**Kick-off: folding six-rotor crop-spraying drone, 20 L**

Our contract-spraying customers work small, terraced and fenced fields that tractors cannot enter. Two people arrive in a van, spray all morning from the field's edge and drive on. They need a folding six-rotor drone with a 20 L tank. We plan 2,000 a year.

What it must do:

- Carry 20 L and spray at least 4 L/min.
- Hover fully loaded for 0.13 h on one pack, drawing no more than 7.8 kW.
- Give at least 1.7 times its full weight in thrust, for gusts.
- Weigh no more than 35 kg with its battery and an empty tank, so that two people can lift it.
- Fold by hand, without tools, into 1,300 x 800 x 1,050 mm (length, width, height). Open, it must fit a 2.8 m square.
- Take a fresh load and a fresh battery within a minute.
- Survive upright landings at twice its full weight.
- Keep its electronics to IP67. It works in pesticide mist, sun and dust, and is hosed down daily.
- Let a damaged motor be changed in the field without soldering.

What it must accept:

- The fleet's battery pack: 51.8 V, 25 Ah, 9.5 kg. Its body is 110 x 196 x 250 mm, under a head that overhangs by 5 mm at each end of the 196 mm side. The power plug faces down behind the body.
- Two of the fleet's obstacle radars, looking ahead and behind, 15 degrees below level. Each is 100 x 82 x 22 mm, weighs 140 g and has two M3 threads 40 mm apart.

Cost aim: 2,500 euros to build, without battery and radars. Processes and suppliers are open.

The designer's answer:

**What 54 kg asks of six rotors**

I budget 33.8 kg for the aircraft with its pack, leads and hoses, so it takes off at 53.8 kg. Each rotor then carries 53.8 x 9.81 / 6 = 88 N in hover. I ask for 168 N at full throttle, which gives a thrust ratio of 1.9.

The side motors stand 844 mm apart and the nose and tail motors 1,017 mm from their neighbours. An 800 mm rotor would need less power, but leaves only 44 mm between the side discs for flexing arms and blades. A 700 mm rotor leaves 144 mm, but would draw about 0.6 kW more. I take 750 mm, which leaves 94 mm. Over the discs the aircraft measures 2,454 x 2,594 mm.

Hover needs 3.6 N m at 2,950 rpm: 3.6 x 309 rad/s x 6 = 6.67 kW at the shafts, or about 7.85 kW from the pack at 85% drive efficiency.

**Liquid in the middle, battery in the tail**

The load that changes belongs near the rotors' centre. The tank's middle lies 30 mm ahead of it, so 20 kg of liquid shifts the balance by 20 x 30 / 53.8 = 11 mm. With tank and battery exchanged, the shift would be about 49 mm. Electronics fill the nose.

A fixed tank would keep the aircraft waiting while it is filled. This one lifts out by its handle, and a full one drops in. It is blow moulded in HDPE with handle and neck threads formed in, so there is no seam to weld. It rests on two rubber pads, with 8 to 9 mm round its lower body for swelling. The battery hangs by its head on a ledge and plugs in as it goes down.

**Folding arms that are longer than the hinges are high**

A side arm reaches 784 mm from pivot to lamp. If it folded down, the hinge would have to stand at least that high. With the 244 mm of aircraft above the hinge, that makes 1,028 mm with the arms touching the ground, against a limit of 1,050 mm. So the side arms fold level, along the body. The rear pair lies 54 mm above the front pair, and each motor comes to rest beyond the other arm's hinge. The nose and tail arms reach only 554 mm from pivots at 677 mm, so they do hang down.

The arms are 40 x 37 mm carbon tube. Aluminium of that section is cheaper but adds 0.85 kg, over two thirds of the mass margin. At full thrust the moment where the tube leaves its root is 168 N x 0.638 m = 107 N m. Divided by 1,683 mm³, that is 64 MPa.

**A joint without play**

A latch pin 40 mm from the pivot with 0.1 mm of play would let the motor move 1.8 mm. Instead the arm swings into an open aluminium channel, and a long nut screws over it on an M50 x 3 thread. The nut seats on a cone bonded to the tube, which takes up the play. An O-ring drags on the tube to keep the nut where it is turned; its hold under vibration is to be tested. Eight turns by hand free the arm.

**Two moulded frames and two short beams**

Carbon plates on spacers would need routing and leave the electronics open to spray. At 2,000 a year, moulds serve the cost aim better. The front and rear frames are PA6-GF30, ribbed between the arm sockets. Their spigots are pressed 50 mm into two extruded aluminium beams and screwed. One frame of 700 mm would need a far larger tool.

With all rotors at full thrust, the front three bend the waist by 168 x (0.852 + 2 x 0.422) = 285 N m, or 142 N m a beam. That is about 19 MPa through the screw holes.

**Rotor units made 12,000 times a year**

The propeller sits directly on an outrunner with a 96 x 16 mm stator wound for 110 rpm/V. One ampere gives 0.087 N m, so the 6.9 N m of full thrust takes about 79 A from an 80 A controller. Two 6901 bearings carry the shaft, and a circlip under the lower one passes the 168 N of thrust.

Milling the housing from solid would waste most of the block. Base, bell and hub are die-cast in A380, and only their seats and threads and the bell's vents are machined.

Each blade weighs 71 g. With its mass taken at half the rotor's radius, it pulls 0.071 x 0.188 x 440² = 2,600 N at 4,200 rpm. The pivot sleeve is therefore held at both ends, in the hub's post and in a strap over the blades. A disc spring gives the folding friction.

**Legs from one tube**

Legs, crossbars and skids are all 20 x 1.5 mm aluminium tube, sawn and drilled, in moulded nylon fittings. Bent hoops would need a bender, and a whole hoop would be scrapped for one bent leg. A landing at twice full weight puts 264 N on each foot. On slippery ground this acts 55 mm outside the crossbar's joint: 14.5 N m, or 39 MPa. The skid bends more: its foam sleeves centre 192 mm outside the legs, which makes 51 N m, or 135 MPa.

**Spray that survives a knock**

The bought pump gives 5 L/min at 3.5 bar. Eight size 015 tips pass 0.59 L/min each at 3 bar, 4.7 L/min together. Hoses of 12 mm feed the pump and 8 mm the rods. Inside each rod two 6 mm hoses run to the nozzles, so the bonded joints stay dry. A silicone root lets a struck rod bend.

**410 amperes, and water kept out**

Hover draws 155 A and full thrust about 413 A for seconds. The battery socket is rated at 300 A, with 500 A peak. Two 25 mm² leads run through the right beam to a heavy-copper board in the nose. Motor leads run inside the arms. Every hole on the way passes an XT90 plug, and another plug pair lies under each motor.

Each motor feed has its own 125 A fuse on the board. Without it, a short in an arm would burn on until the pack's own fuse blew. One nearer to 80 A could blow at full thrust and lose a rotor. The fuses are bolted to their terminals, so a blown one is changed without soldering.

The shells close on foam gaskets, and leads pass through rubber seals. A membrane vent keeps the bays at outside pressure, and duckbills drain them.

**Order of assembly, and of repair**

Beams and frames are pressed together first. The landing gear follows as two trestles, then the arms with their harnesses, pump and hoses, board and controller, shells, tank, battery and propellers. Rotor units are built on the bench. To change one, draw the lamp, undo seven screws, slide the unit out and part the plug.

**Check against the brief**

- 20 L: met. The tank holds about 16 L up to its seat and 4.8 L more in the shoulder's upright part. 4 L/min: 4.7 L/min by calculation; pressure at the farthest tip to be tested.
- 0.13 h: missed narrowly. 80% of 25 Ah at 155 A gives 0.129 h; to be tested in flight.
- 7.8 kW: missed by about 3%. The rotors alone take all of it; with pump and electronics, 155 A x 51.8 V is 8.0 kW. Full thrust takes 79 A of the controller's 80, and hover 3.6 N m, slightly more than the 3.5 N m that the motor is rated for. The heat in both must be tested, in loaded hover and at full thrust.
- Thrust: 1.9 times full weight by calculation, to be tested.
- Mass: about 33.8 kg by calculation, against 35 kg; to be weighed with the tank latch on. The pieces add up to 32.3 kg. I reckon 0.45 kg for the battery leads, 0.7 kg for the motor leads and 0.35 kg for hoses and signal leads.
- Folded: met, at about 1,130 x 720 x 925 mm with the rear rods swung up. Open: met, at 2,594 mm.
- Folding without tools: met. The rear arms must go first.
- One-minute turnround: to be tested once the tank has the latch that it still lacks, with that latch worked by hand in the same minute.
- Landing: not shown. With the load at the sleeves' tips the skid sees 212 MPa, against about 240 MPa at yield. What legs and tees take of its bending must be worked out; the nylon fittings and a landing with forward drag are to be tested.
- IP67: to be tested, above all the split seals and drains. So are plastics, seals and open motors in sun, dust, pesticide and daily hosing.
- Motor change without soldering: met.
- Fleet battery and radars: radars met, by brackets on the crossbars with holes 40 mm apart, 15 degrees down. The well takes the pack's 110 x 196 mm body, but its latch and plug contacts are assumed: the buyer must confirm them.
- Cost: not costed. Parts, moulds and assembly must be priced against the 2,500 euros before release. Moulded frames, die-cast motor parts and the single gear tube serve it.

Known weak spots: the sharpest corners of the side sockets see an estimated 38 MPa in hover and 72 MPa at full thrust, so they need a load test, damp, hot and repeated, and rounder corners if they crack. There is no stop button: the radio disarms the motors, and pulling the battery isolates them. Nobody can safely reach it past turning rotors, so the flight controller is set to stop them by itself when a landed aircraft has lost its radio for 2 s. This stop, the board's peak current and a fuse's breaking of a dead short are still to be tested.

Not yet in the model that follows, and all needed before release:

1. A hand latch for the tank. Only its weight holds the tank, so keeping it in through a gust is missed. Its shoulders slope at 37 degrees and would push a plain hook aside. To be worked out are a level face for the latch to catch, what locks it shut, and how a gloved hand frees it.
2. The cure for the missed power and hover time. Either 1.1 kg must come off and the motors be rated for 3.6 N m, or 780 mm rotors must turn on motors rated for 3.8 N m, with only 64 mm left between the side discs.

design.py (build123d, millimetres) builds the pieces and their assembly, and ends with product, the parts list, where each made piece names the folder of its shop programs. Its other words: bodies: what moves as one, the first standing still; joins: how the copies of a body hold; joints: a tree, each at 0 in the pose drawn; stops: copies that meet at the end of a range; couples: gears, screws, belts and cables; followers: pushed along until they touch; cables: drawn only; order: each copy with the way it comes from, and how far; show: about six seconds of the product at work; limbs: a latch, tab or flap that bends as part of its piece; carries: the load of its use; yearly: how many are made in a year; spec: the ratings, loads, sizes and flows of such a product; drives: what moves each axis; tools: tool points with their payload; balances: it walks, flies, swims or balances. Part 1 of 5:

FILE: design.py
"""Folding six-rotor crop sprayer with a 20 L drop-in tank. +x is the nose, -y the right side."""

import math
from functools import cache

from build123d import *


# Layout
SIDE_MOTOR = (422, 922)  # x and y of a side motor
END_MOTOR_X = 852
SIDE_REACH, END_REACH = 720, 490  # pivot to motor shaft
FRONT_ANGLE, REAR_ANGLE = 71, 104  # open side arms, from the nose
FRONT_Z, REAR_Z, END_Z = 641, 695, 677  # the side arms are staggered, to fold across each other
FRONT_FOLD, REAR_FOLD, END_FOLD = 104, 98, 90
HEIGHT = 885

# Mouldings and screws
DRAFT, CAP_DRAFT, DEEP_DRAFT, PIN_DRAFT = 1, 0.75, 0.6, 0.5
WALL, SHELL_WALL = 3, 2.3
COVE, SHELL_COVE, RIB_COVE = 1.5, 1.2, 0.8  # radii of inside corners: half a wall, and less at small ribs
DRILL_POINT = 0.3  # diameters
CLEAR = {3: 3.4, 4: 4.5, 6: 6.6}  # ISO 273 clearance holes
COUNTERSINK = 6.7  # ISO 10642 M3
PILOT = {3: 2.4, 4: 3.2}  # for ST2.9 and ST3.9 tapping screws
SLIT, EAR_HALF, EAR_OUT, EAR_LONG = 1.6, 4.5, 9, 12  # clamp ears, drawn shut by an M3 x 12 and its nut
GRIP_PLAY, LEAD_IN = 0.1, 0.6
TRAP_FLATS, TRAP_WALL, TRAP_HIGH = 5.7, 1.5, 1.8  # keeps an M3 nut from turning

# Frames; a plan is the left half of an outline
FLOOR_Z, DECK_Z = 610, 670
FRONT_FACE, REAR_FACE, HALF_WIDTH = 133, -73, 170
FRONT_PLAN = [(FRONT_FACE, HALF_WIDTH), (191, HALF_WIDTH), (222, 164), (308, 118), (332, 45)]
BROW, NOSE_TIP = (336, 132), (361, 765)  # x, y of the rim's corner; x, z of its tip
REAR_PLAN = [(REAR_FACE, HALF_WIDTH), (-206, HALF_WIDTH), (-305, 138), (-337, 60)]
REAR_RIM_Z, BAY_Z, STEP_X = 725, 666, -199  # behind the step, the rear frame's floor is raised
LUG_HALF, LUG_DEEP, LUG_FACE, LUG_ROOT = 29, 31, -30, -110  # socket of a side arm, measured from its pivot
LUG_WALL, LUG_SKIN, LUG_MOUTH, LUG_RIB, LUG_KEEL = 4, 3.4, 4.8, 3.8, 2.6  # cored from below; its seat is milled through a grid of ribs
LUG_BROW = (18.5, 13, 3.4)  # a ridge over the seat's mouth: half widths below and above, and height
LUG_CELLS, LUG_CELL_R = (6.5, 5.6, 12.5, 8.2), 1.6  # the gaps between its ribs; the screws stand in the second
LUG_EAR = [(LUG_ROOT, WALL - LUG_HALF), (LUG_FACE - 2, WALL - LUG_HALF), (-14, -31), (-14, -46), (-22, -54), (LUG_ROOT, -54)]  # carries an antenna
END_SOCKET_R, END_SOCKET_FACE = 28, -20
SEAT_PRESS = 0.08  # a hinge piece's stem is this tight when it meets the socket's bottom
LEAD_HOLE_D, LEAD_HOLE_UP = 25, 4  # in the bottom of each socket; an XT90 plug passes
SPIGOT_LONG, SPIGOT_PLAY = 50, 0.1  # the frames plug into the beams
LAND, LAND_PRESS, LAND_RAMP = (4, 9), 0.02, 3  # width and height of the parallel lands on a spigot's corners
SPIGOT_PAD, REAR_PAD_Z = 22, 680  # length and top of the wedge that leads a spigot's outer web into the side wall
WELL = (-194, -77.2, 108)  # battery well: rear x, front x, half width
WELL_RIBS_X, WELL_RIBS_Y, WELL_RIB, WELL_RIB_HIGH, WELL_PLAY = (-105, -160), 60, 2.6, 70, 0.4  # guides on all four sides
NUT_SLOT, NUT_RIB = 7.2, (2, 3)  # the low clips' nuts lie between ribs
PANEL_X, PANEL_Z, PANEL_DEEP, PANEL_BAR = (-170, -84), (682, 718), 0.7, 4  # two sunken fields in each side of the rear frame
BOSS_D, BOSS_DEEP = 8, 11  # blind bosses for screws from below
FRONT_COLUMNS, REAR_COLUMNS = [(182, 30), (295, 88)], [(-100, 124), (-262, 116), (-204, 64)]  # shell screws go up these; the last holds the deck down beside the battery socket
# ribs that carry the arms' moments across the bays: corners, top and thickness
FRONT_RIBS = [([(187, 153), FRONT_COLUMNS[0], (FRONT_COLUMNS[0][0], 0)], 669, 3), ([(294.5, 126), (294.5, 0)], 682, 3), ([(136, 141), (142, 141), (183.5, 99.5)], 668, 3)]
REAR_RIBS = [([(-255, 135), REAR_COLUMNS[1], (-294.5, 58), (-294.5, 0)], 724, 2.4), ([(-201.5, 150), (-197.8, 143), (-197.8, 114), (-194.5, 101)], 724, 4.2), ([(-335, 37), (-280, 37), (-197, 90)], 722, 2.4)]
REAR_GUSSETS = [([(-76, 141), (-82, 141), REAR_COLUMNS[0], (REAR_COLUMNS[0][0], 112)], 690, 1.8)]
RIB_NOTCH = (-237, -209, 712)  # from x, to x, and floor: the battery's leads cross the right diagonal rib here
LEAD_SWERVE = 7  # they pass this much further back at the deck's column
FRONT_CHANNEL, REAR_CHANNEL, COLUMN_WALL = 14, 10, 2.5
GROMMET_LIP = 2
SIGNAL_HOLE = 12  # a JST GH signal plug passes
GROMMETS = {"Grommet": (SIGNAL_HOLE, 4, WALL), "Pump grommet": (20, 5, WALL), "Harness grommet": (LEAD_HOLE_D, 8, WALL), "Hood grommet": (SIGNAL_HOLE, 3, SHELL_WALL)}  # hole, lead and wall; each hole passes its lead's plug
FRONT_GROMMETS = {"radar": (150, -108), "camera": (308, -62), "meter": (222, -92), "compass": (150, 158)}
REAR_GROMMETS, PUMP_GROMMET = {"radar": (-150, -122.5)}, (255, 100)
FRONT_DRAINS, REAR_DRAINS, DRAIN_HOLE, DRAIN_LONG = [(240, 128), (146, 44)], [(-184, 126)], 8, 7  # on both sides
BAY_VENT_AT, BAY_VENT_THREAD, BAY_VENT_HOLE = (256, -100), (32, 1.5), 33  # an M32 x 1.5 membrane vent keeps the bays, and the barometer in them, at the outside pressure
BAY_VENT_HEAD, BAY_VENT_NUT, BAY_VENT_STEM = (40, 12), (41, 7), 12  # head and nut: across flats and height
MEMBRANE, BAY_VENT_WINDOW = (26, 0.5), (10, 3.5)  # its diameter and thickness; width and height of the six windows over it

# Beams
BEAM_WIDE, BEAM_WALL, BEAM_INNER_WALL, BEAM_R = 36, 2.5, 5, 1.5  # the inner wall is tapped
BEAM_LONG, BEAM_HIGH = FRONT_FACE - REAR_FACE, DECK_Z - FLOOR_Z
BEAM_MID = ((FRONT_FACE + REAR_FACE) / 2, HALF_WIDTH - BEAM_WIDE / 2, (FLOOR_Z + DECK_Z) / 2)
BEAM_SCREW_IN, BEAM_SCREW_UP = (16, 42), 22
SPIGOT_WALL, SPIGOT_WEB, SCREW_SLOT = 3.7, 2, 5.2  # each screw passes between a spigot's wall and a web
PAD = (164, 28, 6)  # rubber seat of the tank

# Shells
GASKET_GAP, GASKET_T, GASKET_WIDE = 2.9, 4, 4  # closed-cell foam, squeezed by 28%
REAR_GASKET_T = 5  # thicker under the flatter rear shell, which gives between its screws
SHELL_RIDGE_Z, SHELL_SHOULDER_Y, SHELL_LEAN, SHELL_LAND = 802, 112, 17, 3
SHELL_BEVEL = (4, 12)  # down the back and along the roof
SHELL_BOSS_D, SHELL_BOSS_LONG = 6, 12
SHELL_GATE_PAD, SHELL_GATE_UP = (14, 4.5), 3  # on the front shell's back; it keeps the gate's vestige above the gasket
RAIL_PLAN, RAIL_Z = [(REAR_FACE - 2, 142), (-178, 142), (-298, 126), (-330, 57)], 746
WING = [(-165, 165), (-222, 232), (-286, 228), (-302, 134)]  # over the rear hinge
NOTCH_X, NOTCH_HALF = -192.5, 105  # round the battery
DECK_X, DECK_TOP = -290, 734
HOOD_X, HOOD_HALF, HOOD_Z = (-333, DECK_X), 53, 751
LID_Z, LID_PLAY = (747, 766), 0.2
LID_SCREWS = [(sum(HOOD_X) / 2, y) for y in (44, -44)]  # from inside the shell
HOOD_HOLE = (sum(HOOD_X) / 2, 30)  # the satellite receiver's lead

# Arms and hinges; lengths along an arm are measured from its pivot
TUBE_D, TUBE_BORE, TUBE_START, TUBE_PAST = 40, 37, 12, 42  # it ends past the motor shaft
WINDOW_D, WINDOW_AT = 25, 22  # an XT90 plug passes into the tube here, by a slot from its end
TUBE_CHAMFER, KEY_WIDE, KEY_LONG = 0.5, 6, 5  # two keys on the root clock the tube
HINGE_D, HINGE_BORE, HINGE_END = 50, 40.2, 50
SIDE_STEM, END_STEM = -81, -66  # where a hinge piece ends in its socket
SIDE_STEM_D, STEM_BORE, STEM_BORE_AT = 45, 37, -33
HINGE_SLOT, HINGE_SLOT_R, HINGE_CHEEK, HINGE_FLAT, HINGE_FLAT_LONG = -28, 6, 12, 24, 20
HINGE_SCREW_AT, HINGE_BOSS_D = LUG_FACE - LUG_MOUTH - LUG_CELLS[0] - LUG_RIB - LUG_CELLS[1] / 2, 9
THREAD_FROM, THREAD_PITCH, THREAD_PLAY = 28, 3, 0.2  # M50 x 3, cut this much slack for the anodising and for damp nylon
PIVOT_HOLE = 8.2
ROOT_D, ROOT_TAIL, ROOT_END, ROOT_PLUG_D, ROOT_BORE, ROOT_NOTCH = 40, -10, 82, 36.8, 30, 14
NUT_WALL, NUT_END, NUT_BORE, NUT_RIBS = 3.8, 84, 40.3, 12
COLLAR, COLLAR_D, COLLAR_BORE, CONE_SPARE = (52, 64), (46, 42.4), 40.15, 2  # the lock seats on this cone, and wedges the tube true to the hinge piece
BRAKE_AT, BRAKE_GROOVE, BRAKE_CORD = 75, (42.4, 2), 1.5  # an O-ring 40 x 1.5 drags on the tube, so the lock stays where it is turned
NUT_TURNS = 8  # the lock's thread is cut after moulding
CLIP_WIDE, CLIP_BORE, CLIP_MOUTH, CLIP_FOOT, CLIP_LIP = 20, 42, 32, 4, (8, 6)
CLIP_FINGER, CLIP_TAPER = 2.9, 0.9  # the fingers thicken toward their root, strain by 0.9%, and let the tube go at about 29 N
CLIP_SCREW, CLIP_FOOT_HALF = (BEAM_SCREW_IN[1] - BEAM_SCREW_IN[0]) / 2, (19, 8)
CLIP_TRUSS = 16
LOW_CLIP_X, LOW_CLIP_Z = -158, 662
GRILLE_Y, GRILLE_WIDE, GRILLE_DEEP, GRILLE_Z = (54, 63, 72, 81, 90), 4, 0.6, 645  # grooves beside the nose socket

# Rotor units; heights are measured from the tube's axis
CLAMP_FROM, CLAMP_WALL, CLAMP_WING, CLAMP_HALF = -50, 3.5, 4, 33
CLAMP_EAR, CLAMP_EAR_Z, CLAMP_SLIT, CLAMP_SCREW_Z, CLAMP_SCREWS = 7, -31, 2, -26.5, (-38, -4, 30)
CLAMP_WINDOWS, CLAMP_WINDOW = (-30, 14), (7, 16)
LOCATE_AT, LOCATE_HOLE = (-15, -1), 4.05  # screws through each side of the clamp into the tube stand the shaft upright
BASE_Z, BASE_ROOF, BASE_WALL = TUBE_D / 2 + CLAMP_WALL, 35, 2.5
BASE_FROM, BASE_HALF, BASE_DISC, BASE_DRAFT = -90, 34, 92, 2
BASE_HUMP = (-57, 46)  # end and top of the raised cover over the capacitors
BASE_SCREWS, BASE_BOSS, BASE_THREAD = (26, 28), 9, 9
CONTROLLER_END, PHASE_PLUG = -15, (26, 21, 8.6)  # the controller leaves the circlip free, and a plug with three 4 mm bullet contacts lies before it
PHASE_SLOT, PHASE_X, PHASE_Y, PHASE_Z = (29, 38.5, -1, 22), 34.5, (4, 10.5, 17), 28  # the plug passes the slot, which is then closed with silicone
ARM_COUPLING = (-62, -20)  # an XT90 pair in a foam sleeve, in the tube
TOWER_D, TOWER_FOOT_D, TOWER_LIP_D, TOWER_TOP, TOWER_FLAT = 32, 35, 20, 61.5, 15  # the flat clocks the stator
BEARING_BORE, BEARING_D, BEARING_WIDE, BEARING_Z = 12, 24, 6, (38, 54)  # two 6901-2RS
BEARING_RINGS, BEARING_SEAT = (15.8, 16), BEARING_D - 0.01  # M7
SPACER_D, SPACER_BORE = 23.9, 21
STATOR_D, STATOR_Z, STATOR_HIGH, STATOR_SLOTS, STATOR_YOKE = 96, 43, 16, 36, (27, 32)
AIR_GAP, MAGNET_T, MAGNETS = 0.4, 1.8, 42
RING_D, RING_Z = 103, 40
RING_BORE = STATOR_D + 2 * (AIR_GAP + MAGNET_T)
BELL_D, BELL_SEAT, BELL_TOP, BELL_WEB, BELL_SPIGOT, BELL_SPIGOT_BORE = 104, 62.5, 69, 2.5, 59.5, 96
BELL_BOSS_D, BELL_NOSE_D, BELL_VANES = 41, 15.6, 6
BELL_VENTS, BELL_VENT, BELL_VENT_AT, BELL_VENT_Z = 12, (16, 2.5), 54.5, 64.7  # slots: the diameter and width of their arc, and its centre
SHAFT_HEAD, SHAFT_END, SHAFT_PRESS = (17, 2), 35.5, 0.03
CIRCLIP_GROOVE, CIRCLIP_SLOT, CIRCLIP_T = 11.5, 1.1, 1  # DIN 471, 12 x 1
HUB_D, HUB_T, HUB_PCD, HUB_POST_D, HUB_POST_Z, HUB_ARM = 42, 4, 31, 17, 83, 16
BLADE_PIVOT, ROTOR_D = 27, 750
WASHER_D, WASHER_BORE, WASHER_T = 20, 10.2, 0.8
DISC_T, DISC_FREE, DISC_FITTED = 0.5, 1.15, 0.9
PIVOT_D, PIVOT_BORE, PIVOT_PLAY, PIVOT_SEATS = 10, 6.2, 0.02, (3, 2)  # a blade turns on a sleeve, which is seated this deep in hub and strap
BLADE_ROOT_R, BLADE_ROOT_T, BLADE_NECK = 11, 6, 24
BLADE_Z = HUB_POST_Z + WASHER_T
BLADE_ROWS = [(20, 10, 20, 0, 5), (45, 16, 32, 10, 6), (92, 23, 60, 20, 6), (190, 24, 49, 15.5, 4.5), (ROTOR_D / 2 - BLADE_PIVOT, 25, 28, 11, 2)]  # from the pivot, leading edge, chord, pitch, thickness
STRAP_Z, STRAP_T, STRAP_STOP, STRAP_STOP_DEEP = BLADE_Z + BLADE_ROOT_T + WASHER_T + DISC_FITTED, 4, 15, 5
PIVOT_LONG = STRAP_Z - HUB_POST_Z + sum(PIVOT_SEATS)
STRAP_HOLE, STRAP_PIVOT_HOLE = 12, 6.2
LAMP_D, LAMP_LONG, LAMP_FLUTES = 46, 22, 10

# Landing gear
GEAR_TUBE, GEAR_WALL = 20, 1.5
LEG_X, LEG_SPLAY, LEG_LONG = 150, 15.5, 585
SKID_Y, SKID_HALF, CROSSBAR_Z = 322, 452, 221
SLEEVE_D, SLEEVE_BORE, SLEEVE_LONG = 48, 19, 220
SKID_Z = SLEEVE_D / 2
TEE_GAP = 0.8  # between the halves of a crossbar tee
TEE_SEAT, TEE_BRANCH, TEE_BOLT_AT, SKID_TEE_HALF, CROSS_TEE_HALF = 15, 50, 20, 38, 29
SOCKET_LONG, SOCKET_FLANGE, SOCKET_FLANGE_T, SOCKET_LOCATE = 62, (32, -26, 16), 4, 30  # flange: half length, inboard and outboard edge
LEG_SCREW_X, LEG_SCREW_Y = 25, (145, 156)
RADAR, RADAR_OUT, RADAR_TILT, RADAR_SCREW = (22, 100, 82), 38, 15, 20
BRACKET_WIDE, BRACKET_FOOT = 30, 54
COMPASS_D, COMPASS_Z = 16.8, (-340, -304)  # down the left front leg, far from the heavy currents

# Tank
TANK_X, TANK_HALF, TANK_BOTTOM, TANK_R = (REAR_FACE + 3, FRONT_FACE - 3), 125, 310, 26
TANK_WAIST = 5  # the lower body stands back from the shoulder, and has room to swell when full
TANK_WALL, TANK_EDGE, TANK_FLARE = 2.8, 6, 2.5
TANK_BAND_Z, TANK_PLAY = 614, 2.5  # the band that the frame guides
TANK_SEAT = DECK_Z + PAD[2]
TANK_ROWS = [(TANK_SEAT, 166), (750, 166), (786, 119)]  # height and half width of the shoulder
CROWN_ROWS = [(744, 152), (820, 96)]  # and of the crown on it
TANK_BEVEL, TANK_CHEEK = 14, (34, 28)  # rear and front corners
HUMP_ROWS = [(750, 163, 84), (796, 142, 84), (824, 104, 66), (846, 66, 56)]  # height, half width and rear end of the raised front
HANDLE_X, HANDLE_POST, HANDLE_BAR, HANDLE_WIDE = (-62, 82), 17, 17, 24
FILLER_AT, FILLER_TILT, OUTLET_X, OUTLET_HOLE, OUTLET_BEVEL = (124, 840), 22, 50, 34, 3
NECK_D, NECK_HIGH, NECK_PITCH, NECK_BEAD = 60, 23, 6, 2.6  # both necks are S60 x 6 (DIN 60) canister necks
BEAD_START, BEAD_TURNS, BEAD_WIDE, BEAD_FLANK = 5, 2, 2.7, 10  # the width is at half depth
CAP_PLAY, FLANK_PLAY, CAP_RELIEF = 0.3, 0.5, 6.5  # a cap's thread is cut after moulding
FILLER_CAP_D, OUTLET_CAP_D = 88, 66
CAP_WALL, CAP_GAP, CAP_BAR, CAP_RIBS = 2.5, 2.5, (8, 1.8), 6
VENT_D, VENT_HIGH, VENT_HOLE = 12, 6, 5  # an umbrella valve lets air in as fast as the pump draws, and keeps the liquid in
VENT_WALL, VENT_SEAT, VENT_PORTS = 1, 4, (6, 1.5, 6)  # its seat lies this far under the cap; number, diameter and circle of the seat's ports
UMBRELLA_D, UMBRELLA_T, UMBRELLA_STEM, UMBRELLA_LIP = 9, 0.8, 2, 0.3
SEAL_D, SEAL_BORE, SEAL_T, SEAL_GAP = 56, 38, 2, 1.6  # held in the cap by its rim, and squeezed by a fifth
STRAINER_D, STRAINER_LONG, STRAINER_FLANGE = 33, 60, 37.5  # it is pushed into the outlet, its flange caught between neck and cap
PORT_BOSS = (19, 6)  # on the outlet cap
G14, G14_CORE = (13.16, 1.337), 11.8  # ISO 228 port: major diameter and pitch, and the hole for the tap

# Spray rods; heights are measured from the swivel
ROD_AT, SWIVEL_OUT, SWIVEL_RANGE = 550, 33, 135
SWIVEL_D, SWIVEL_HALF, SWIVEL_HOLE, SWIVEL_CHEEK, TONGUE = 12, 13, 4.2, 4, (12, 4, 14)
SOFT_D, SOFT_Z = 19, (-12, -48)
ROD_D, ROD_WALL, ROD_Z, ROD_SOCKET, PORT_Z, PORT_OUT, PORT_D = 16, 1, (-70, -199), 16, -60, 28, 13.5
FITTING_WALL = 2.3
YOKE_Z, YOKE_HALF, YOKE_D, YOKE_WALL, YOKE_R, YOKE_DROP, YOKE_START, YOKE_SOCKET = -210, 107, 12, 1, 20, 48, 8, 14
HOSE_D, SUCTION_D = 8, 12
ROD_HOSE_D, SPLITTER, BARB = 6, (3, 14), (4.4, 3, 8)  # a hose for each nozzle runs inside the rod, which stays dry
HOSE_CLIP_AT, HOSE_CLIP_WIDE, HOSE_CLIP_WALL, HOSE_CLIP_TURN = 440, 10, 2, 45
SADDLE_OUT, SADDLE_DROP = 11, 10  # hose saddles under the body

# Battery, pump and electronics
BATTERY_X, BATTERY_HALF, BATTERY_Z = (-188, -78), 98, (475, 776)
SOCKET_X, SOCKET_SIZE, SOCKET_Z, SOCKET_SCREW, SOCKET_EAR_Z = -216, (24, 60), (697, 737), 41, 705
SOCKET_SHELF, MOUNT_HOLE, MOUNT_D, MOUNT_PRESS = 4.5, 12, 16, 0.3  # a shelf under the deck carries its gasket; each ear floats between two rubber mounts
MOUNT_POST_D, MOUNT_POST_Z = 19, SOCKET_EAR_Z - GROMMET_LIP  # the lower mount's whole flange lies on a hollow post, which takes the plugging force
PIN_D, PIN_Y, PIN_LONG, GUIDE_D, GUIDE_Y, GUIDE_LONG = 8, 9, 16, 6, 23, 22  # the pins are on the aircraft, the live sleeves inside the battery's plug
LATCH_X, LATCH_HALF, LATCH_BOLT, LATCH_TRAVEL = (-184, -178), 14, (4.5, 8), 5  # the battery's sprung bolt catches under the ledge
PLUG_GAP = 1  # the battery rests on its ledge, and not on the socket
PUMP_AT, PUMP_SIZE, PUMP_FEET = (254, -12), (76, 123, 52), (33, 24)
PUMP_PORTS = {"in": (-38, -38), "out": (-5, -12)}  # y and z from the middle of its foot
METER_D, METER_LONG, METER_DROP = 24, 36, 28  # the flow meter is plugged on the pump's inlet
HOSE_TEES = [(160, PUMP_AT[1] + PUMP_PORTS["out"][0], FLOOR_Z), (160, 72, FLOOR_Z), (-240, 96, BAY_Z)]
HOSE_TEE_DROP, HOSE_TEE_REACH, HOSE_TEE_SCREW = 12, 21, 14
CAMERA_X, CAMERA, CAMERA_PLATE, CAMERA_SCREWS, CAMERA_BOSS_Y = 314, (30, 44, 26), (22, 96, 3), 12, 40
ANTENNA_AT, ANTENNA_OFFSET, ANTENNA_HIGH = (-36, -40), 14, 83
COAX_HOLE_D, COAX_FROM, COAX_LONG, COAX_BUNG_AT = 4, (-54, -18), 28, 13  # drilled up from the ear's hollow at 45 degrees
BOARD_AT, BOARD, BOARD_HOLES, BOARD_R = (244, 0, 626), (94, 152, 3), (40, 26), 5
INSERT = (4, 6)  # heat-set M3
PLUG_Y, MOTOR_PLUGS_X, SMALL_PLUG_X = 52, (-18, 0, 18), 36  # on the board
PLUG_SIZES = {"motor": (11, 22, 36), "small": (8.5, 16, 24)}
PLUG_PINS = {"motor": (10.9, 4.8), "small": (7.2, 4.3)}  # pitch and hole of XT90 and XT60 sockets
TERMINALS, TERMINAL, TERMINAL_PINS = [(-36, -45), (-36, -66)], (16, 13), (5, 2.54, 1.85)  # plus and minus: side and height; pins a row, their pitch and hole
PALM_T, PALM_BARREL = 3, (14, 11, 32)  # a cable lug's palm; its upright barrel's offset, diameter and height
FUSES, FUSE, FUSE_BOLTS, FUSE_PINS = [(x, y) for x in (-22, 22) for y in (-14, 0, 14)], (41, 12, 15), 30, (3, 2.54, 1.85)  # one for each motor feed: places, size, bolt spacing, and pins of each terminal
HEADER_AT = (0, -30)
STANDOFFS, STUD, PLATE, PLATE_WAIST, PLATE_R = (45, 30), 8, (92, 68, 2), (56, 6), 2.5
STATUS_AT, COUPLING, COUPLING_X, COUPLING_Z = (-272, -62), (22, 42, 11), (-166, -138), 683  # upright on the well's wall
MODULE_X = -18  # power module on the lower plate, receiver under it

# Worked-out sizes
LEG_TOP_Y = SKID_Y - (FLOOR_Z - SKID_Z) * math.tan(math.radians(LEG_SPLAY))
LEG_AXIS = (FLOOR_Z - SKID_Z) / math.cos(math.radians(LEG_SPLAY))
CROSS_AT = (CROSSBAR_Z - SKID_Z) / math.cos(math.radians(LEG_SPLAY))
CROSS_HALF = SKID_Y - (CROSSBAR_Z - SKID_Z) * math.tan(math.radians(LEG_SPLAY)) - TEE_SEAT
GEAR_BORE, GEAR_SLEEVE = GEAR_TUBE + GRIP_PLAY, GEAR_TUBE + 2 * WALL
STOP_CORNER = (STRAP_STOP - BLADE_PIVOT, BLADE_ROOT_R)
BLADE_FOLD = math.degrees(math.atan2(STOP_CORNER[1], STOP_CORNER[0]) - math.asin(BLADE_ROOT_R / math.hypot(*STOP_CORNER)))
FAR = 400  # past any piece
CUT = Mode.SUBTRACT
UP, DOWN = (0, 0, 1), (0, 0, -1)
ALONG_X = Plane(origin=(0, 0, 0), x_dir=(0, 1, 0), z_dir=(1, 0, 0))  # sketches in y, z
ALONG_Y = Plane(origin=(0, 0, 0), x_dir=(0, 0, 1), z_dir=(0, 1, 0))  # sketches in z, x


def tan(degrees):
    return math.tan(math.radians(degrees))


def polar(radius, degrees):
    return radius * math.cos(math.radians(degrees)), radius * math.sin(math.radians(degrees))


def both(half):
    """Points of the left side, and their mirror images."""
    return [*half, *((p[0], -p[1], *p[2:]) for p in reversed(half))]


def box(x0, x1, y0, y1):
    return [(x0, y0), (x1, y0), (x1, y1), (x0, y1)]


def leftward(outline):
    """The outline, running counterclockwise."""
    area = sum(a[0] * b[1] - a[1] * b[0] for a, b in zip(outline, outline[1:] + outline[:1]))
    return outline if area > 0 else outline[::-1]


def inset(outline, by):
    """The outline with every side moved inward."""
    outline, corners = leftward(outline), []
    for a, b, c in zip(outline[-1:] + outline[:-1], outline, outline[1:] + outline[:1]):
        m, n = (Vector(p[1] - q[1], q[0] - p[0]).normalized() for p, q in ((a, b), (b, c)))
        corner = Vector(b) + (m + n) * (by / (1 + m.dot(n)))
        corners.append((corner.X, corner.Y))
    return corners


def facing(point, way, across=None):
    """A place whose z points that way."""
    return Plane(origin=point, z_dir=way, x_dir=across).location


def spot(place, x=0, y=0, z=0):
    return tuple((place * Pos(x, y, z)).position)


def way(place, x=0, y=0, z=0):
    return tuple(Vector(spot(place, x, y, z)) - place.position)


def prism(outline, z0, z1, draft=0, r=0, on=Plane.XY):
    """An outline drawn at z0 and extruded to z1; the draft narrows it on the way."""
    with BuildPart() as part:
        with BuildSketch() as sketch:
            Polygon(*leftward(outline), align=None)
            if r:
                fillet(sketch.vertices(), r)
        extrude(amount=abs(z1 - z0), taper=draft)
        if z1 < z0:
            mirror(about=Plane.XY, mode=Mode.REPLACE)
    return part.solid().moved(on.offset(z0).location)


def ridged(outline, half, r=0, on=Plane.XY):
    """An outline extruded both ways from the parting line, with draft."""
    return prism(outline, 0, half, DEEP_DRAFT, r, on).fuse(prism(outline, 0, -half, DEEP_DRAFT, r, on))


def post(d, z0, z1, draft=0, at=(0, 0), on=Plane.XY):
    """A round post of diameter d at z0; the draft narrows it toward z1."""
    base, high = Plane(origin=on.from_local_coords((*at, z0)), x_dir=on.x_dir, z_dir=on.z_dir * math.copysign(1, z1 - z0)), abs(z1 - z0)
    return Solid.make_cone(d / 2, d / 2 - high * tan(draft), high, base) if draft else Solid.make_cylinder(d / 2, high, base)


def barrel(d, half, at=(0, 0), on=Plane.XY):
    """A round boss with draft both ways from the parting line."""
    return post(d, 0, half, DEEP_DRAFT, at, on).fuse(post(d, 0, -half, DEEP_DRAFT, at, on))


def turned(profile, on=Plane.XY):
    """A section of (radius, height) points, revolved."""
    with BuildPart() as part:
        with BuildSketch(Plane.XZ):
            Polygon(*profile, align=None)
        revolve(axis=Axis.Z)
    return part.solid().moved(on.location)


def lead_bore(d, z0, z1, ends=2, at=(0, 0), on=Plane.XY):
    """A parallel bore with a lead-in at z0, or at both its ends."""
    r, ramp = d / 2, math.copysign(LEAD_IN, z1 - z0)
    far = [(r, z1 - ramp), (r + LEAD_IN, z1)] if ends == 2 else [(r, z1)]
    return turned([(0, z0), (r + LEAD_IN, z0), (r, z0 + ramp), *far, (0, z1)], Plane(on.location * Pos(*at)))


def inside_corners(part, over=2):
    """The edges in which two faces meet at an inside corner, folded by more than so many degrees."""
    sides, corners = {}, ShapeList()
    for face in part.faces():
        for edge in face.edges():
            sides.setdefault(edge, []).append(face)
    for edge, faces in sides.items():
        if len(faces) == 2 and edge.length > 0:
            left, right = (face.normal_at(edge @ 0.5) for face in faces)
            if left.cross(right).dot(edge % 0.5) < 0 and left.get_angle(right) > over:
                corners.append(edge)
    return corners


def corners_from(part, *levels):
    """The inside corners that lie on these levels, or rise from them."""
    return [edge for edge in inside_corners(part) for z in levels if abs(min(v.Z for v in edge.vertices()) - z) < 0.01]


def blunted(core, mouth, r=COVE):
    """The body of a pocket that opens toward mouth, with its floor's edges rounded."""
    return core.fillet(r, core.faces().sort_by(Axis((0, 0, 0), mouth))[0].edges())


def boss(d, z0, z1, draft, at):
    """A post that stands on a floor at z0, with a cove round its foot."""
    with BuildPart() as part:
        add([post(d, z0, z1, draft, at), post(d + 3 * RIB_COVE, z0, z0 - math.copysign(1, z1 - z0), at=at)])
        fillet(inside_corners(part.part), RIB_COVE)
    return part.solid()


def nut_trap(face, at):
    """A collar with a hexagon in it, on a face that looks down at z = face."""
    with BuildPart() as trap:
        add(post(TRAP_FLATS + 2 * TRAP_WALL, face + 0.5, face - TRAP_HIGH, DRAFT))
        with BuildSketch(Plane.XY.offset(face)):
            RegularPolygon(TRAP_FLATS / 2, 6, major_radius=False)
        extrude(amount=-TRAP_HIGH, mode=CUT)
    return at * trap.part


def nut_fence(x, half):
    """Two ribs along z beside a nut's flats, on the ear's face that looks toward -y."""
    return [ridged(box(x + s * TRAP_FLATS / 2, x + s * (TRAP_FLATS / 2 + TRAP_WALL), 1 - EAR_HALF, -EAR_HALF - TRAP_HIGH), half) for s in SIDES]


def faceted(corners, wall=0, open_to=()):
    """The faceted body between these corners, or the room inside its wall; facets that look toward open_to have no wall."""
    with BuildPart() as part:
        ConvexPolyhedron(corners)
    body = part.solid()
    for facet in body.faces() if wall else []:
        out = facet.normal_at()
        if all(out.dot(Vector(side).normalized()) < 0.999 for side in open_to):
            body = body.split(Plane(origin=facet.center() - out * wall, z_dir=out), keep=Keep.BOTTOM)
    return body


class Arm:
    """Where an arm lies. upright: x along it from the pivot; hinge: y to the side that it folds to; motor: under the shaft."""

    def __init__(self, name, motor, angle, reach, fold, side, spin, turned_on=0):
        self.name, self.reach, self.fold, self.side, self.spin, self.turned_on = name, reach, fold, side, spin, turned_on
        self.face, self.stem, self.stem_d, self.taper = (LUG_FACE, SIDE_STEM, SIDE_STEM_D, 0) if side else (END_SOCKET_FACE, END_STEM, HINGE_D, PIN_DRAFT)
        self.motor = Pos(*motor) * Rot(0, 0, angle)
        self.upright = self.motor * Pos(-reach, 0, 0)
        self.hinge = self.upright * Rot({1: 0, -1: 180, 0: -90}[side], 0, 0)
        self.clamp = self.upright * Pos(ROD_AT, 0, 0) * Rot(0, 0, 0 if side > 0 else 180)
        self.rod = self.upright * Pos(ROD_AT, side * SWIVEL_OUT, 0)
        self.yoke = self.rod * Pos(0, 0, YOKE_Z) * Rot(0, 0, 90 - angle)
        self.hose_clip = self.upright * Pos(HOSE_CLIP_AT, 0, 0) * Rot(side * HOSE_CLIP_TURN, 0, 0) * facing((0, 0, 0), (1, 0, 0), DOWN)
        self.rotor = self.motor * Rot(0, 0, spin * turned_on)
        self.blades = [self.rotor * Rot(0, 0, turn) * Pos(BLADE_PIVOT, 0, 0) for turn in (90, 270)]


ARMS = [
    Arm("front left", (*SIDE_MOTOR, FRONT_Z), FRONT_ANGLE, SIDE_REACH, FRONT_FOLD, 1, -1, -5),
    Arm("front right", (SIDE_MOTOR[0], -SIDE_MOTOR[1], FRONT_Z), -FRONT_ANGLE, SIDE_REACH, FRONT_FOLD, -1, -1),
    Arm("rear left", (-SIDE_MOTOR[0], SIDE_MOTOR[1], REAR_Z), REAR_ANGLE, SIDE_REACH, REAR_FOLD, -1, 1),
    Arm("rear right", (-SIDE_MOTOR[0], -SIDE_MOTOR[1], REAR_Z), -REAR_ANGLE, SIDE_REACH, REAR_FOLD, 1, 1, -9),
    Arm("nose", (END_MOTOR_X, 0, END_Z), 0, END_REACH, END_FOLD, 0, 1),
    Arm("tail", (-END_MOTOR_X, 0, END_Z), 180, END_REACH, END_FOLD, 0, -1),
]
SIDE_ARMS = ARMS[:4]
FRONT_LEFT, FRONT_RIGHT, REAR_LEFT, REAR_RIGHT, NOSE, TAIL = ARMS
SIDES = (1, -1)  # left, right
BEAM_SCREWS = [(x, BEAM_MID[2] + z) for x in (*(FRONT_FACE - d for d in BEAM_SCREW_IN), *(REAR_FACE + d for d in BEAM_SCREW_IN)) for z in (-BEAM_SCREW_UP, BEAM_SCREW_UP)]
HIGH_CLIP_X, HIGH_CLIP_Z = FRONT_FACE - sum(BEAM_SCREW_IN) / 2, BEAM_MID[2] + BEAM_SCREW_UP  # it shares two of the beam's screws
HIGH_CLIP_SCREWS = [(HIGH_CLIP_X + s * CLIP_SCREW, HIGH_CLIP_Z) for s in SIDES]
LEG_SCREWS = [(x + dx, s * y) for x in (LEG_X, -LEG_X) for s in SIDES for dx in (-LEG_SCREW_X, LEG_SCREW_X) for y in LEG_SCREW_Y]
PUMP_SCREWS = [(PUMP_AT[0] + i * PUMP_FEET[0], PUMP_AT[1] + j * PUMP_FEET[1]) for i in SIDES for j in SIDES]
BOARD_POSTS = [(BOARD_AT[0] + i * BOARD_HOLES[0], j * BOARD_HOLES[1]) for i in SIDES for j in SIDES]
TEE_PLACES = [Pos(*p) * Rot(0, 0, 0 if p[0] > 0 else 180) for p in HOSE_TEES]
SADDLES = [Pos(60, 148, FLOOR_Z) * Rot(0, 0, 90), Pos(0, 148, FLOOR_Z) * Rot(0, 0, 90), Pos(198, -96, FLOOR_Z) * Rot(0, 0, 180), Pos(-229, -100, BAY_Z) * Rot(0, 0, 180)]
UNDER_SCREWS = [*((*p, FLOOR_Z) for p in LEG_SCREWS + PUMP_SCREWS + both([(CAMERA_X, CAMERA_BOSS_Y)])), *(spot(p, -HOSE_TEE_SCREW) for p in TEE_PLACES), *(spot(p) for p in SADDLES)]
CLIP_PLACES = {
    "High clip": [facing((HIGH_CLIP_X, s * HALF_WIDTH, HIGH_CLIP_Z), (s, 0, 0), (0, s, 0)) for s in SIDES],
    "Low clip": [Pos(LOW_CLIP_X, s * (HALF_WIDTH - (REAR_RIM_Z - LOW_CLIP_Z) * tan(DEEP_DRAFT)), LOW_CLIP_Z) * Rot(-s * DEEP_DRAFT, 0, 0) * facing((0, 0, 0), (s, 0, 0), (0, s, 0)) for s in SIDES],
}
LEAD_HOLES = [arm.upright * Pos(arm.stem, 0, LEAD_HOLE_UP) * facing((0, 0, 0), (-1, 0, 0)) for arm in ARMS]
FILLER = Pos(FILLER_AT[0], 0, FILLER_AT[1]) * Rot(0, FILLER_TILT, 0)
OUTLET = Pos(OUTLET_X, 0, TANK_BOTTOM) * Rot(180, 0, 0)
ANTENNAS = [arm.upright * Pos(ANTENNA_AT[0], arm.side * ANTENNA_AT[1], LUG_HALF) * Rot(0, 0, 90 * arm.side) for arm in ARMS[:2]]
COAX_HOLES = [arm.upright * Pos(COAX_FROM[0], arm.side * ANTENNA_AT[1], COAX_FROM[1]) * Rot(0, -45, 0) for arm in ARMS[:2]]


# Frames


def rim_z(x):
    """Height of the front frame's rim: level, then rising to the nose."""
    start = FRONT_PLAN[2][0]
    return DECK_Z + max(x - start, 0) * (NOSE_TIP[1] - DECK_Z) / (NOSE_TIP[0] - start)


RIM_PLAN = [*both([*FRONT_PLAN[:3], BROW])[:4], (NOSE_TIP[0], 0), *both([*FRONT_PLAN[:3], BROW])[4:]]
RIM_UP = (DECK_Z - NOSE_TIP[1], 0, NOSE_TIP[0] - FRONT_PLAN[2][0])
FLARE = [*both([*((*p, DECK_Z) for p in FRONT_PLAN[2:]), (*BROW, rim_z(BROW[0]))]), (NOSE_TIP[0], 0, NOSE_TIP[1])]


def roof_z(x, y):
    """Height of the front shell's two top facets."""
    lift = GASKET_GAP + SHELL_LAND
    ridge_x = FRONT_FACE + (SHELL_RIDGE_Z - DECK_Z - GASKET_GAP) * tan(SHELL_LEAN)
    along = (NOSE_TIP[1] + lift - SHELL_RIDGE_Z) / (NOSE_TIP[0] - ridge_x)
    across = (rim_z(BROW[0]) + lift - SHELL_RIDGE_Z - along * (BROW[0] - ridge_x)) / BROW[1]
    return SHELL_RIDGE_Z + along * (x - ridge_x) + across * abs(y)


def column_z(x, y):
    """Where a column of a frame meets the boss of its shell."""
    return round(roof_z(x, y) if x > 0 else DECK_TOP if abs(y) < NOTCH_HALF else RAIL_Z) - SHELL_BOSS_LONG


def across_arm(arm):
    """The plane through the pivot that looks along the arm."""
    return Plane(arm.upright * ALONG_X.location)


def stem_radius(arm, at):
    """A hinge piece's stem is parallel for a milled seat, and tapers inward for a cored one."""
    return arm.stem_d / 2 - (arm.face - at) * tan(arm.taper)


def socket_bore(arm):
    """The seat of a hinge piece, and the way for the leads behind it."""
    on, r = across_arm(arm), lambda at: stem_radius(arm, at) - SEAT_PRESS / 2
    mouth = [(0, arm.face + 1), (r(arm.face) + LEAD_IN, arm.face + 1), (r(arm.face) + LEAD_IN, arm.face), (r(arm.face - LEAD_IN), arm.face - LEAD_IN)]
    seat = turned([*mouth, (r(arm.stem), arm.stem), (0, arm.stem)], on)
    if not arm.side:  # a cored seat's cove lies in the stem's chamfer
        seat = blunted(seat, on.z_dir, RIB_COVE)
    return seat.fuse(post(LEAD_HOLE_D + 0.1, arm.stem, arm.stem - WALL - 0.5, 2 * arm.taper, (0, LEAD_HOLE_UP), on))


def lug_hollows(arm):
    """The pockets between a side socket's ribs, on both sides of its keel, and the way for its two screws."""
    half, on, screw_at = LUG_HALF - LUG_WALL, Plane(arm.upright), (HINGE_SCREW_AT, 0)
    fronts, grow = [LUG_FACE - LUG_MOUTH - k * LUG_RIB - sum(LUG_CELLS[:k]) for k in range(len(LUG_CELLS))], (LUG_HALF + LUG_DEEP - LUG_SKIN) * tan(PIN_DRAFT)
    cells = [box(x, x - long, s * (HINGE_BOSS_D if x > HINGE_SCREW_AT > x - long else LUG_KEEL) / 2, s * half) for x, long in zip(fronts, LUG_CELLS) for s in SIDES]
    for cell, s in zip(cells[-2:], SIDES):  # the end wall's corners are cored too, and deeper at a front spigot's root
        inner, back = LEAD_HOLE_D / 2 + 4, (1.2, 3.5) if arm in SIDE_ARMS[:2] and s == arm.side else (-0.5, -0.5)
        cell[2:3] = [(cell[2][0], s * (inner - WALL)), (SIDE_STEM - back[0], s * inner), (SIDE_STEM - back[1], s * half)]
    pockets = [blunted(prism(inset(cell, -grow), -LUG_DEEP, LUG_HALF - LUG_SKIN, PIN_DRAFT, LUG_CELL_R, on), DOWN, RIB_COVE) for cell in cells]
    return [*pockets, post(CLEAR[4], -LUG_DEEP, LUG_HALF, at=screw_at, on=on), post(HINGE_BOSS_D - 0.6, -LUG_DEEP, -LUG_HALF, 2 * DRAFT, screw_at, on)]


def lug(arm, back=SIDE_STEM - WALL - 0.3):
    """A side socket's block, outside the frame's wall."""
    on, (foot, crest, high) = Plane(arm.upright), LUG_BROW
    brow = prism([(-foot, LUG_HALF), (foot, LUG_HALF), (crest, LUG_HALF + high), (-crest, LUG_HALF + high)], LUG_FACE, LUG_FACE - LUG_MOUTH, on=across_arm(arm))
    return prism(box(back, LUG_FACE, -LUG_HALF, LUG_HALF), LUG_HALF, -LUG_DEEP, DEEP_DRAFT, on=on).fuse(brow)


def lug_end(arm, room):
    """Its end inside the bay, where the draft runs the other way."""
    block = prism(inset(box(SIDE_STEM - WALL + 0.25, LUG_FACE, -LUG_HALF, LUG_HALF), -2 * LUG_HALF * tan(DEEP_DRAFT)), -LUG_HALF, LUG_HALF, DEEP_DRAFT, on=Plane(arm.upright))
    return block.intersect(room).solids()


def end_hollows(arm):
    return [socket_bore(arm), post(CLEAR[4], -LUG_HALF - 1, LUG_HALF + 1, at=(HINGE_SCREW_AT, 0), on=Plane(arm.upright))]


def ribs(plan, floor, room):
    """Ribs on both sides of a bay, as far as they stand in its room."""
    blades = []
    for corners, top, thick in plan:
        half = thick / 2 + (top - floor) * tan(PIN_DRAFT)
        runs = [(Vector(b) - Vector(a)).normalized() for a, b in zip(corners, corners[1:])]
        path = [Vector(corners[0]) - runs[0] * WALL, *map(Vector, corners[1:-1]), Vector(corners[-1]) + runs[-1] * half]
        mitres = [(a + b).cross(Vector(UP)) * (half / (1 + a.dot(b))) for a, b in zip(runs[:1] + runs, runs + runs[-1:])]
        outline = [p + m for p, m in zip(path, mitres)] + [p - m for p, m in zip(path, mitres)][::-1]
        with BuildPart() as blade:
            with BuildSketch(Plane.XY.offset(floor)) as foot:
                Polygon(*leftward([(p.X, p.Y) for p in outline]), align=None)
                bends = [v for v in foot.vertices() for p in corners[1:-1] if math.dist((v.X, v.Y), p) < 2 * half]
                if bends:
                    fillet(bends, WALL)
            extrude(amount=top - floor, taper=PIN_DRAFT)
        blades.append(blade.solid())
    return [piece for blade in blades for side in (blade, blade.mirror(Plane.XZ)) for piece in side.intersect(room).solids()]


def hinge_screws(arm):
    """Heads of a hinge piece's two screws, above and below."""
    return [arm.upright * Pos(HINGE_SCREW_AT, 0, 0) * Rot(turn, 0, 0) * Pos(0, 0, LUG_HALF) for turn in (0, 180)]


SPIGOT_Y = (HALF_WIDTH - BEAM_WIDE + BEAM_INNER_WALL + SPIGOT_PLAY, HALF_WIDTH - BEAM_WALL - SPIGOT_PLAY)


def spigot_hollows(face, side):
    """The leads' way through a spigot, and the screws' slots above and below it."""
    out, mid, slot = -math.copysign(1, face), BEAM_MID[2], SCREW_SLOT / 2
    across, half = (side * (SPIGOT_Y[0] + SPIGOT_WALL), side * (SPIGOT_Y[1] - SPIGOT_WALL)), BEAM_SCREW_UP - slot - SPIGOT_WEB
    tunnel = prism(box(*across, mid - half, mid + half), face + out * SPIGOT_LONG, face - out * 2 * WALL, PIN_DRAFT, 2, ALONG_X)
    return [tunnel, *(prism(box(*across, z - slot, z + slot), face + out * SPIGOT_LONG, face - out * 2 * WALL, PIN_DRAFT, 1.5, ALONG_X) for z in (mid - BEAM_SCREW_UP, mid + BEAM_SCREW_UP))]


def spigot(face, side):
    """Its body has draft; the lands on its corners have none, and are pressed into the beam."""
    half, tip, tight = BEAM_HIGH / 2 - BEAM_WALL - SPIGOT_PLAY, face - math.copysign(SPIGOT_LONG, face), SPIGOT_PLAY + LAND_PRESS
    outline = box(*(side * y for y in SPIGOT_Y), BEAM_MID[2] - half, BEAM_MID[2] + half)
    ramp = tip + math.copysign(LAND_RAMP, face)
    lands = prism(inset(outline, -tight), face, ramp, 0, 2, ALONG_X).fuse(prism(inset(outline, -tight), ramp, tip, 15, 2, ALONG_X))
    bands = [box(side * (SPIGOT_Y[0] + LAND[0]), side * (SPIGOT_Y[1] - LAND[0]), 0, HEIGHT), box(-FAR, FAR, BEAM_MID[2] - half + LAND[1], BEAM_MID[2] + half - LAND[1])]
    lands = lands.cut(*(prism(band, face, tip, on=ALONG_X) for band in bands))
    return prism(outline, face, tip, PIN_DRAFT, 2, ALONG_X).fuse(*lands.solids())


def spigot_pad(face, side, top):
    wall, back = face + math.copysign(WALL - 1, face), face + math.copysign(WALL + SPIGOT_PAD, face)
    web, outer = SPIGOT_Y[1] - SPIGOT_WALL - 0.4, HALF_WIDTH - 1.5
    return prism([(wall, side * web), (back, side * (outer - 1.5)), (back, side * outer), (wall, side * outer)], FLOOR_Z + 1, top, PIN_DRAFT)


def channel(x, y):
    """The screwdriver's way up a column."""
    floor, top = FLOOR_Z, column_z(x, y) - COLUMN_WALL
    return blunted(post((FRONT_CHANNEL if x > 0 else REAR_CHANNEL) + 2 * (top - floor) * tan(DEEP_DRAFT), floor, top, DEEP_DRAFT, (x, y)), DOWN, SHELL_COVE)


def column(x, y):
    floor, top = (BAY_Z if x < STEP_X else FLOOR_Z) + 1, column_z(x, y)
    return post((FRONT_CHANNEL if x > 0 else REAR_CHANNEL) + 2 * COLUMN_WALL + 2 * (top - floor) * tan(DEEP_DRAFT), floor, top, DEEP_DRAFT, (x, y))


def square_end(plan, by):
    """The plan drawn on past its end face, which a slide forms square."""
    return both([(plan[0][0] + by, plan[0][1]), *plan[1:]])


@cache
def front_outside():
    return prism(square_end(FRONT_PLAN, -5), DECK_Z, FLOOR_Z, DEEP_DRAFT).fuse(faceted(FLARE)).split(ALONG_X.offset(FRONT_FACE))


@cache
def front_room():
    return prism(inset(both(FRONT_PLAN), WALL), DECK_Z, FLOOR_Z + WALL, DEEP_DRAFT).fuse(faceted(FLARE, WALL - 0.3, (DOWN, RIM_UP)))


def nose_notch():
    """Hollow under the nose socket."""
    x, half = spot(NOSE.upright, END_STEM)[0], END_SOCKET_R - WALL + 0.7
    return prism(box(x - 0.7, FAR, -half, half), FLOOR_Z, END_Z, DEEP_DRAFT, WALL - 0.5).cut(post(2 * END_SOCKET_R, LUG_ROOT, FAR, on=across_arm(NOSE)))

@cache
def ear_hollow():
    """The room under the left antenna's ear, and the hole for its stud."""
    on = Plane(FRONT_LEFT.upright)
    core = prism(inset(LUG_EAR, WALL - 1), -LUG_DEEP, LUG_HALF - WALL, DEEP_DRAFT, on=on).cut(lug(FRONT_LEFT, LUG_ROOT), front_outside()).solid()
    core = core.fillet(SHELL_COVE, [edge for edge in core.edges() if edge.center().Z > FLOOR_Z + 1])
    return core.fuse(post(CLEAR[6], 0, LUG_HALF, at=ANTENNA_AT, on=on))


def groove(y):
    (x0, y0), (x1, y1) = FRONT_PLAN[-2:]
    at = Pos(x0 + (x1 - x0) * (abs(y) - y0) / (y1 - y0), y) * Rot(0, 0, math.copysign(math.degrees(math.atan2(x1 - x0, y0 - y1)), y))
    return at * prism(box(-GRILLE_DEEP - (DECK_Z - FLOOR_Z) * tan(DEEP_DRAFT) - 0.3, 5, -GRILLE_WIDE / 2, GRILLE_WIDE / 2), FLOOR_Z, GRILLE_Z, DEEP_DRAFT)


def socket_cheeks(arm, floor, room):
    """A nose or tail socket inside its bay: its sides run down to the floor."""
    (y, z), deep = polar(END_SOCKET_R, DEEP_DRAFT), END_Z - floor
    foot = y + (deep + z) * tan(DEEP_DRAFT)
    with BuildPart() as cheeks:
        with BuildSketch(across_arm(arm).offset(END_STEM - 1)):
            with BuildLine():
                Polyline((-y, z), (-foot, -deep), (foot, -deep), (y, z))
                ThreePointArc((y, z), (0, END_SOCKET_R), (-y, z))
            make_face()
        extrude(amount=END_SOCKET_FACE - END_STEM)
        add(room, mode=Mode.INTERSECT)
    return cheeks.solid()


def end_socket(arm):
    return post(2 * END_SOCKET_R, END_SOCKET_FACE, END_STEM - WALL, on=across_arm(arm))


def screw_pads(arm):
    return [post(HINGE_BOSS_D, s * (LUG_HALF - 3), s * LUG_HALF, DRAFT, (HINGE_SCREW_AT, 0), Plane(arm.upright)) for s in SIDES]


def cross_holes(face):
    """Holes across a frame's pull: mouth, direction, diameter and depth."""
    holes = [((x, s * HALF_WIDTH, z), (0, -s, 0), SWIVEL_HOLE, BEAM_WIDE - 2) for x, z in BEAM_SCREWS if abs(x - face) < SPIGOT_LONG for s in SIDES]
    if face == FRONT_FACE:
        holes += [((x, y, FLOOR_Z), UP, PILOT[4], BOSS_DEEP) for x, y in LEG_SCREWS if 0 < x < face]
        return holes + [(spot(p), way(p, *UP), COAX_HOLE_D, COAX_LONG) for p in COAX_HOLES]
    return holes + [(spot(p, 1, 0, s * CLIP_SCREW), way(p, -1), CLEAR[4], 8) for p in CLIP_PLACES["Low clip"] for s in SIDES]


def drilled(holes):
    return [turned([(0, 0), (d / 2, 0), (d / 2, deep), (0, deep + DRILL_POINT * d)], Plane(origin=mouth, z_dir=along)) for mouth, along, d, deep in holes]


def floor_holes(grommets, drains):
    return [post(d, FLOOR_Z, FLOOR_Z + WALL, at=p) for d, points in ((GROMMETS["Grommet"][0], grommets.values()), (DRAIN_HOLE, both(drains))) for p in points]


@cache
def moulded_front_frame():
    on_arm = Plane(FRONT_LEFT.upright)
    socket_x = spot(NOSE.upright, END_STEM - WALL)[0]
    with BuildPart() as frame:
        # side sockets as far as they stand outside, each with a hollow ear for its antenna
        add(prism(LUG_EAR, LUG_HALF, -LUG_DEEP, DEEP_DRAFT, on=on_arm))
        add(lug(FRONT_LEFT, LUG_ROOT))
        split(bisect_by=ALONG_X.offset(FRONT_FACE))
        mirror(about=Plane.XZ)
        # the electronics bay, with the sockets' ends and the shell's columns inside it
        add(front_outside())
        fillet([edge for edge in corners_from(frame.part, FLOOR_Z) if edge.center().X > FRONT_PLAN[1][0]], COVE)
        add([ear_hollow(), ear_hollow().mirror(Plane.XZ)], mode=CUT)
        add(front_room(), mode=CUT)
        add(ribs(FRONT_RIBS, FLOOR_Z + WALL, front_room()))
        add([piece for arm in SIDE_ARMS[:2] for piece in lug_end(arm, front_room())])
        add([spigot_pad(FRONT_FACE, s, DECK_Z - 1) for s in SIDES])
        add([column(*p) for p in both(FRONT_COLUMNS)])
        # nose socket on its two cheeks
        add(prism(box(socket_x + 1, FAR, -END_SOCKET_R - 0.7, END_SOCKET_R + 0.7), FLOOR_Z, END_Z - 1, DEEP_DRAFT).intersect(front_outside()).solids())
        fillet(corners_from(frame.part, FLOOR_Z + WALL), COVE)
        add(end_socket(NOSE))
        fillet([edge for edge in inside_corners(frame.part, 60) if edge.center().Z > END_Z and edge.center().X > FRONT_PLAN[-1][0] and front_room().is_inside(edge @ 0.5, 0.01)], COVE)
        add(nose_notch(), mode=CUT)
        add(screw_pads(NOSE))
        # bosses for the board and for what hangs below
        under = [p for p in UNDER_SCREWS if p[0] > FRONT_FACE]
        add([boss(BOSS_D, z + WALL, z + BOSS_DEEP + 2, DRAFT, (x, y)) for x, y, z in under])
        add([boss(BOSS_D + 1, FLOOR_Z + WALL, BOARD_AT[2], DRAFT, p) for p in BOARD_POSTS])
        # the sockets' seats and pockets, the spigots, and the holes
        add([*end_hollows(NOSE), *(hollow for arm in SIDE_ARMS[:2] for hollow in lug_hollows(arm))], mode=CUT)
        add([groove(s * y) for y in GRILLE_Y for s in SIDES], mode=CUT)
        add([spigot(FRONT_FACE, s) for s in SIDES])
        add([hollow for s in SIDES for hollow in spigot_hollows(FRONT_FACE, s)], mode=CUT)
        add([channel(*p) for p in both(FRONT_COLUMNS)], mode=CUT)
        add([post(CLEAR[3], DECK_Z, SHELL_RIDGE_Z, at=p) for p in both(FRONT_COLUMNS)], mode=CUT)
        add([post(PILOT[4], z, z + BOSS_DEEP, at=(x, y)) for x, y, z in under], mode=CUT)
        add([post(INSERT[0], BOARD_AT[2], BOARD_AT[2] - INSERT[1] - 1, at=p) for p in BOARD_POSTS], mode=CUT)
        add([post(CLEAR[3] + 0.4, BOARD_AT[2], FLOOR_Z + WALL, DRAFT, p) for p in BOARD_POSTS], mode=CUT)
        add([*floor_holes(FRONT_GROMMETS, FRONT_DRAINS), post(GROMMETS["Pump grommet"][0], FLOOR_Z, FLOOR_Z + WALL, at=PUMP_GROMMET)], mode=CUT)
        add(post(BAY_VENT_HOLE, FLOOR_Z, FLOOR_Z + WALL, at=BAY_VENT_AT), mode=CUT)
    return frame.part


def make_front_frame():
    with BuildPart() as frame:
        add(moulded_front_frame())
        add([socket_bore(arm) for arm in SIDE_ARMS[:2]], mode=CUT)
        for hole in drilled(cross_holes(FRONT_FACE)):
            add(hole, mode=CUT)
    return frame.part


def step(wall=0, top=BAY_Z):
    """What is missing under the raised rear bay."""
    return prism(box(-FAR, STEP_X + 0.6 + wall, -FAR, FAR), FLOOR_Z - 1, top + wall, DEEP_DRAFT)


def well(wall=0):
    """The battery's well, which widens downward."""
    grow = (REAR_RIM_Z - FLOOR_Z) * tan(DEEP_DRAFT)
    outline = inset(box(WELL[0], WELL[1] + 3 * wall, -WELL[2], WELL[2]), -grow - wall)
    return prism(outline, FLOOR_Z, REAR_RIM_Z - WALL + wall, DEEP_DRAFT, 3 + wall)


@cache
def rear_outside():
    return prism(square_end(REAR_PLAN, 5), REAR_RIM_Z, FLOOR_Z, DEEP_DRAFT).cut(blunted(step(), DOWN)).split(ALONG_X.offset(REAR_FACE), keep=Keep.BOTTOM)


@cache
def rear_room():
    return prism(inset(both(REAR_PLAN), WALL), REAR_RIM_Z, FLOOR_Z + WALL, DEEP_DRAFT).cut(step(WALL), well(WALL))


def well_guides():
    """Ribs under the ledge that guide the battery."""
    top, (rear, front), half = REAR_RIM_Z - WALL, BATTERY_X, WELL_RIB / 2
    outlines = [box(x - half, x + half, s * (BATTERY_HALF + WELL_PLAY), s * (WELL[2] + 2)) for x in WELL_RIBS_X for s in SIDES]
    outlines += [box(*across, s * WELL_RIBS_Y - half, s * WELL_RIBS_Y + half) for across in ((WELL[0] - 2, rear - WELL_PLAY), (front + WELL_PLAY, WELL[1] + 2)) for s in SIDES]
    return [prism(outline, top, top - WELL_RIB_HIGH, PIN_DRAFT) for outline in outlines]


def nut_ribs(side):
    """Each nut of a low clip lies on one rib and between two more."""
    thick, high = NUT_RIB
    across, seat_z = (side * (HALF_WIDTH - WALL - 1.5 - high), side * (HALF_WIDTH - 2)), LOW_CLIP_Z - NUT_SLOT / math.sqrt(3)
    rows = [(0, seat_z), *((s * (NUT_SLOT + thick) / 2, LOW_CLIP_Z + 4) for s in SIDES)]
    grow = (LOW_CLIP_Z - FLOOR_Z) * tan(PIN_DRAFT)
    return [prism(box(x - thick / 2 - grow, x + thick / 2 + grow, *across), FLOOR_Z + 1, top, PIN_DRAFT) for s in SIDES for out, top in rows for x in [LOW_CLIP_X + s * CLIP_SCREW + out]]


def panel_fields(side):
    middle, face = sum(PANEL_Z) / 2, HALF_WIDTH - (REAR_RIM_Z - sum(PANEL_Z) / 2) * tan(DEEP_DRAFT)
    return [prism(box(z, middle + s * PANEL_BAR / 2, *PANEL_X), side * (face + 0.5), side * (face - PANEL_DEEP), 10, 3, ALONG_Y) for z, s in zip(PANEL_Z, (-1, 1))]


def mount_post_hollow(at):
    """A socket mount's post is cored from below, round the blind boss of its screw."""
    with BuildPart() as core:
        add(post(MOUNT_POST_D - 2 * COLUMN_WALL, BAY_Z, MOUNT_POST_Z - COLUMN_WALL, DEEP_DRAFT, at))
        add(post(BOSS_D, MOUNT_POST_Z, MOUNT_POST_Z - BOSS_DEEP - 4, DRAFT, at), mode=CUT)
        fillet(core.faces().sort_by(Axis.Z)[-1].edges(), RIB_COVE)
    return core.solid()
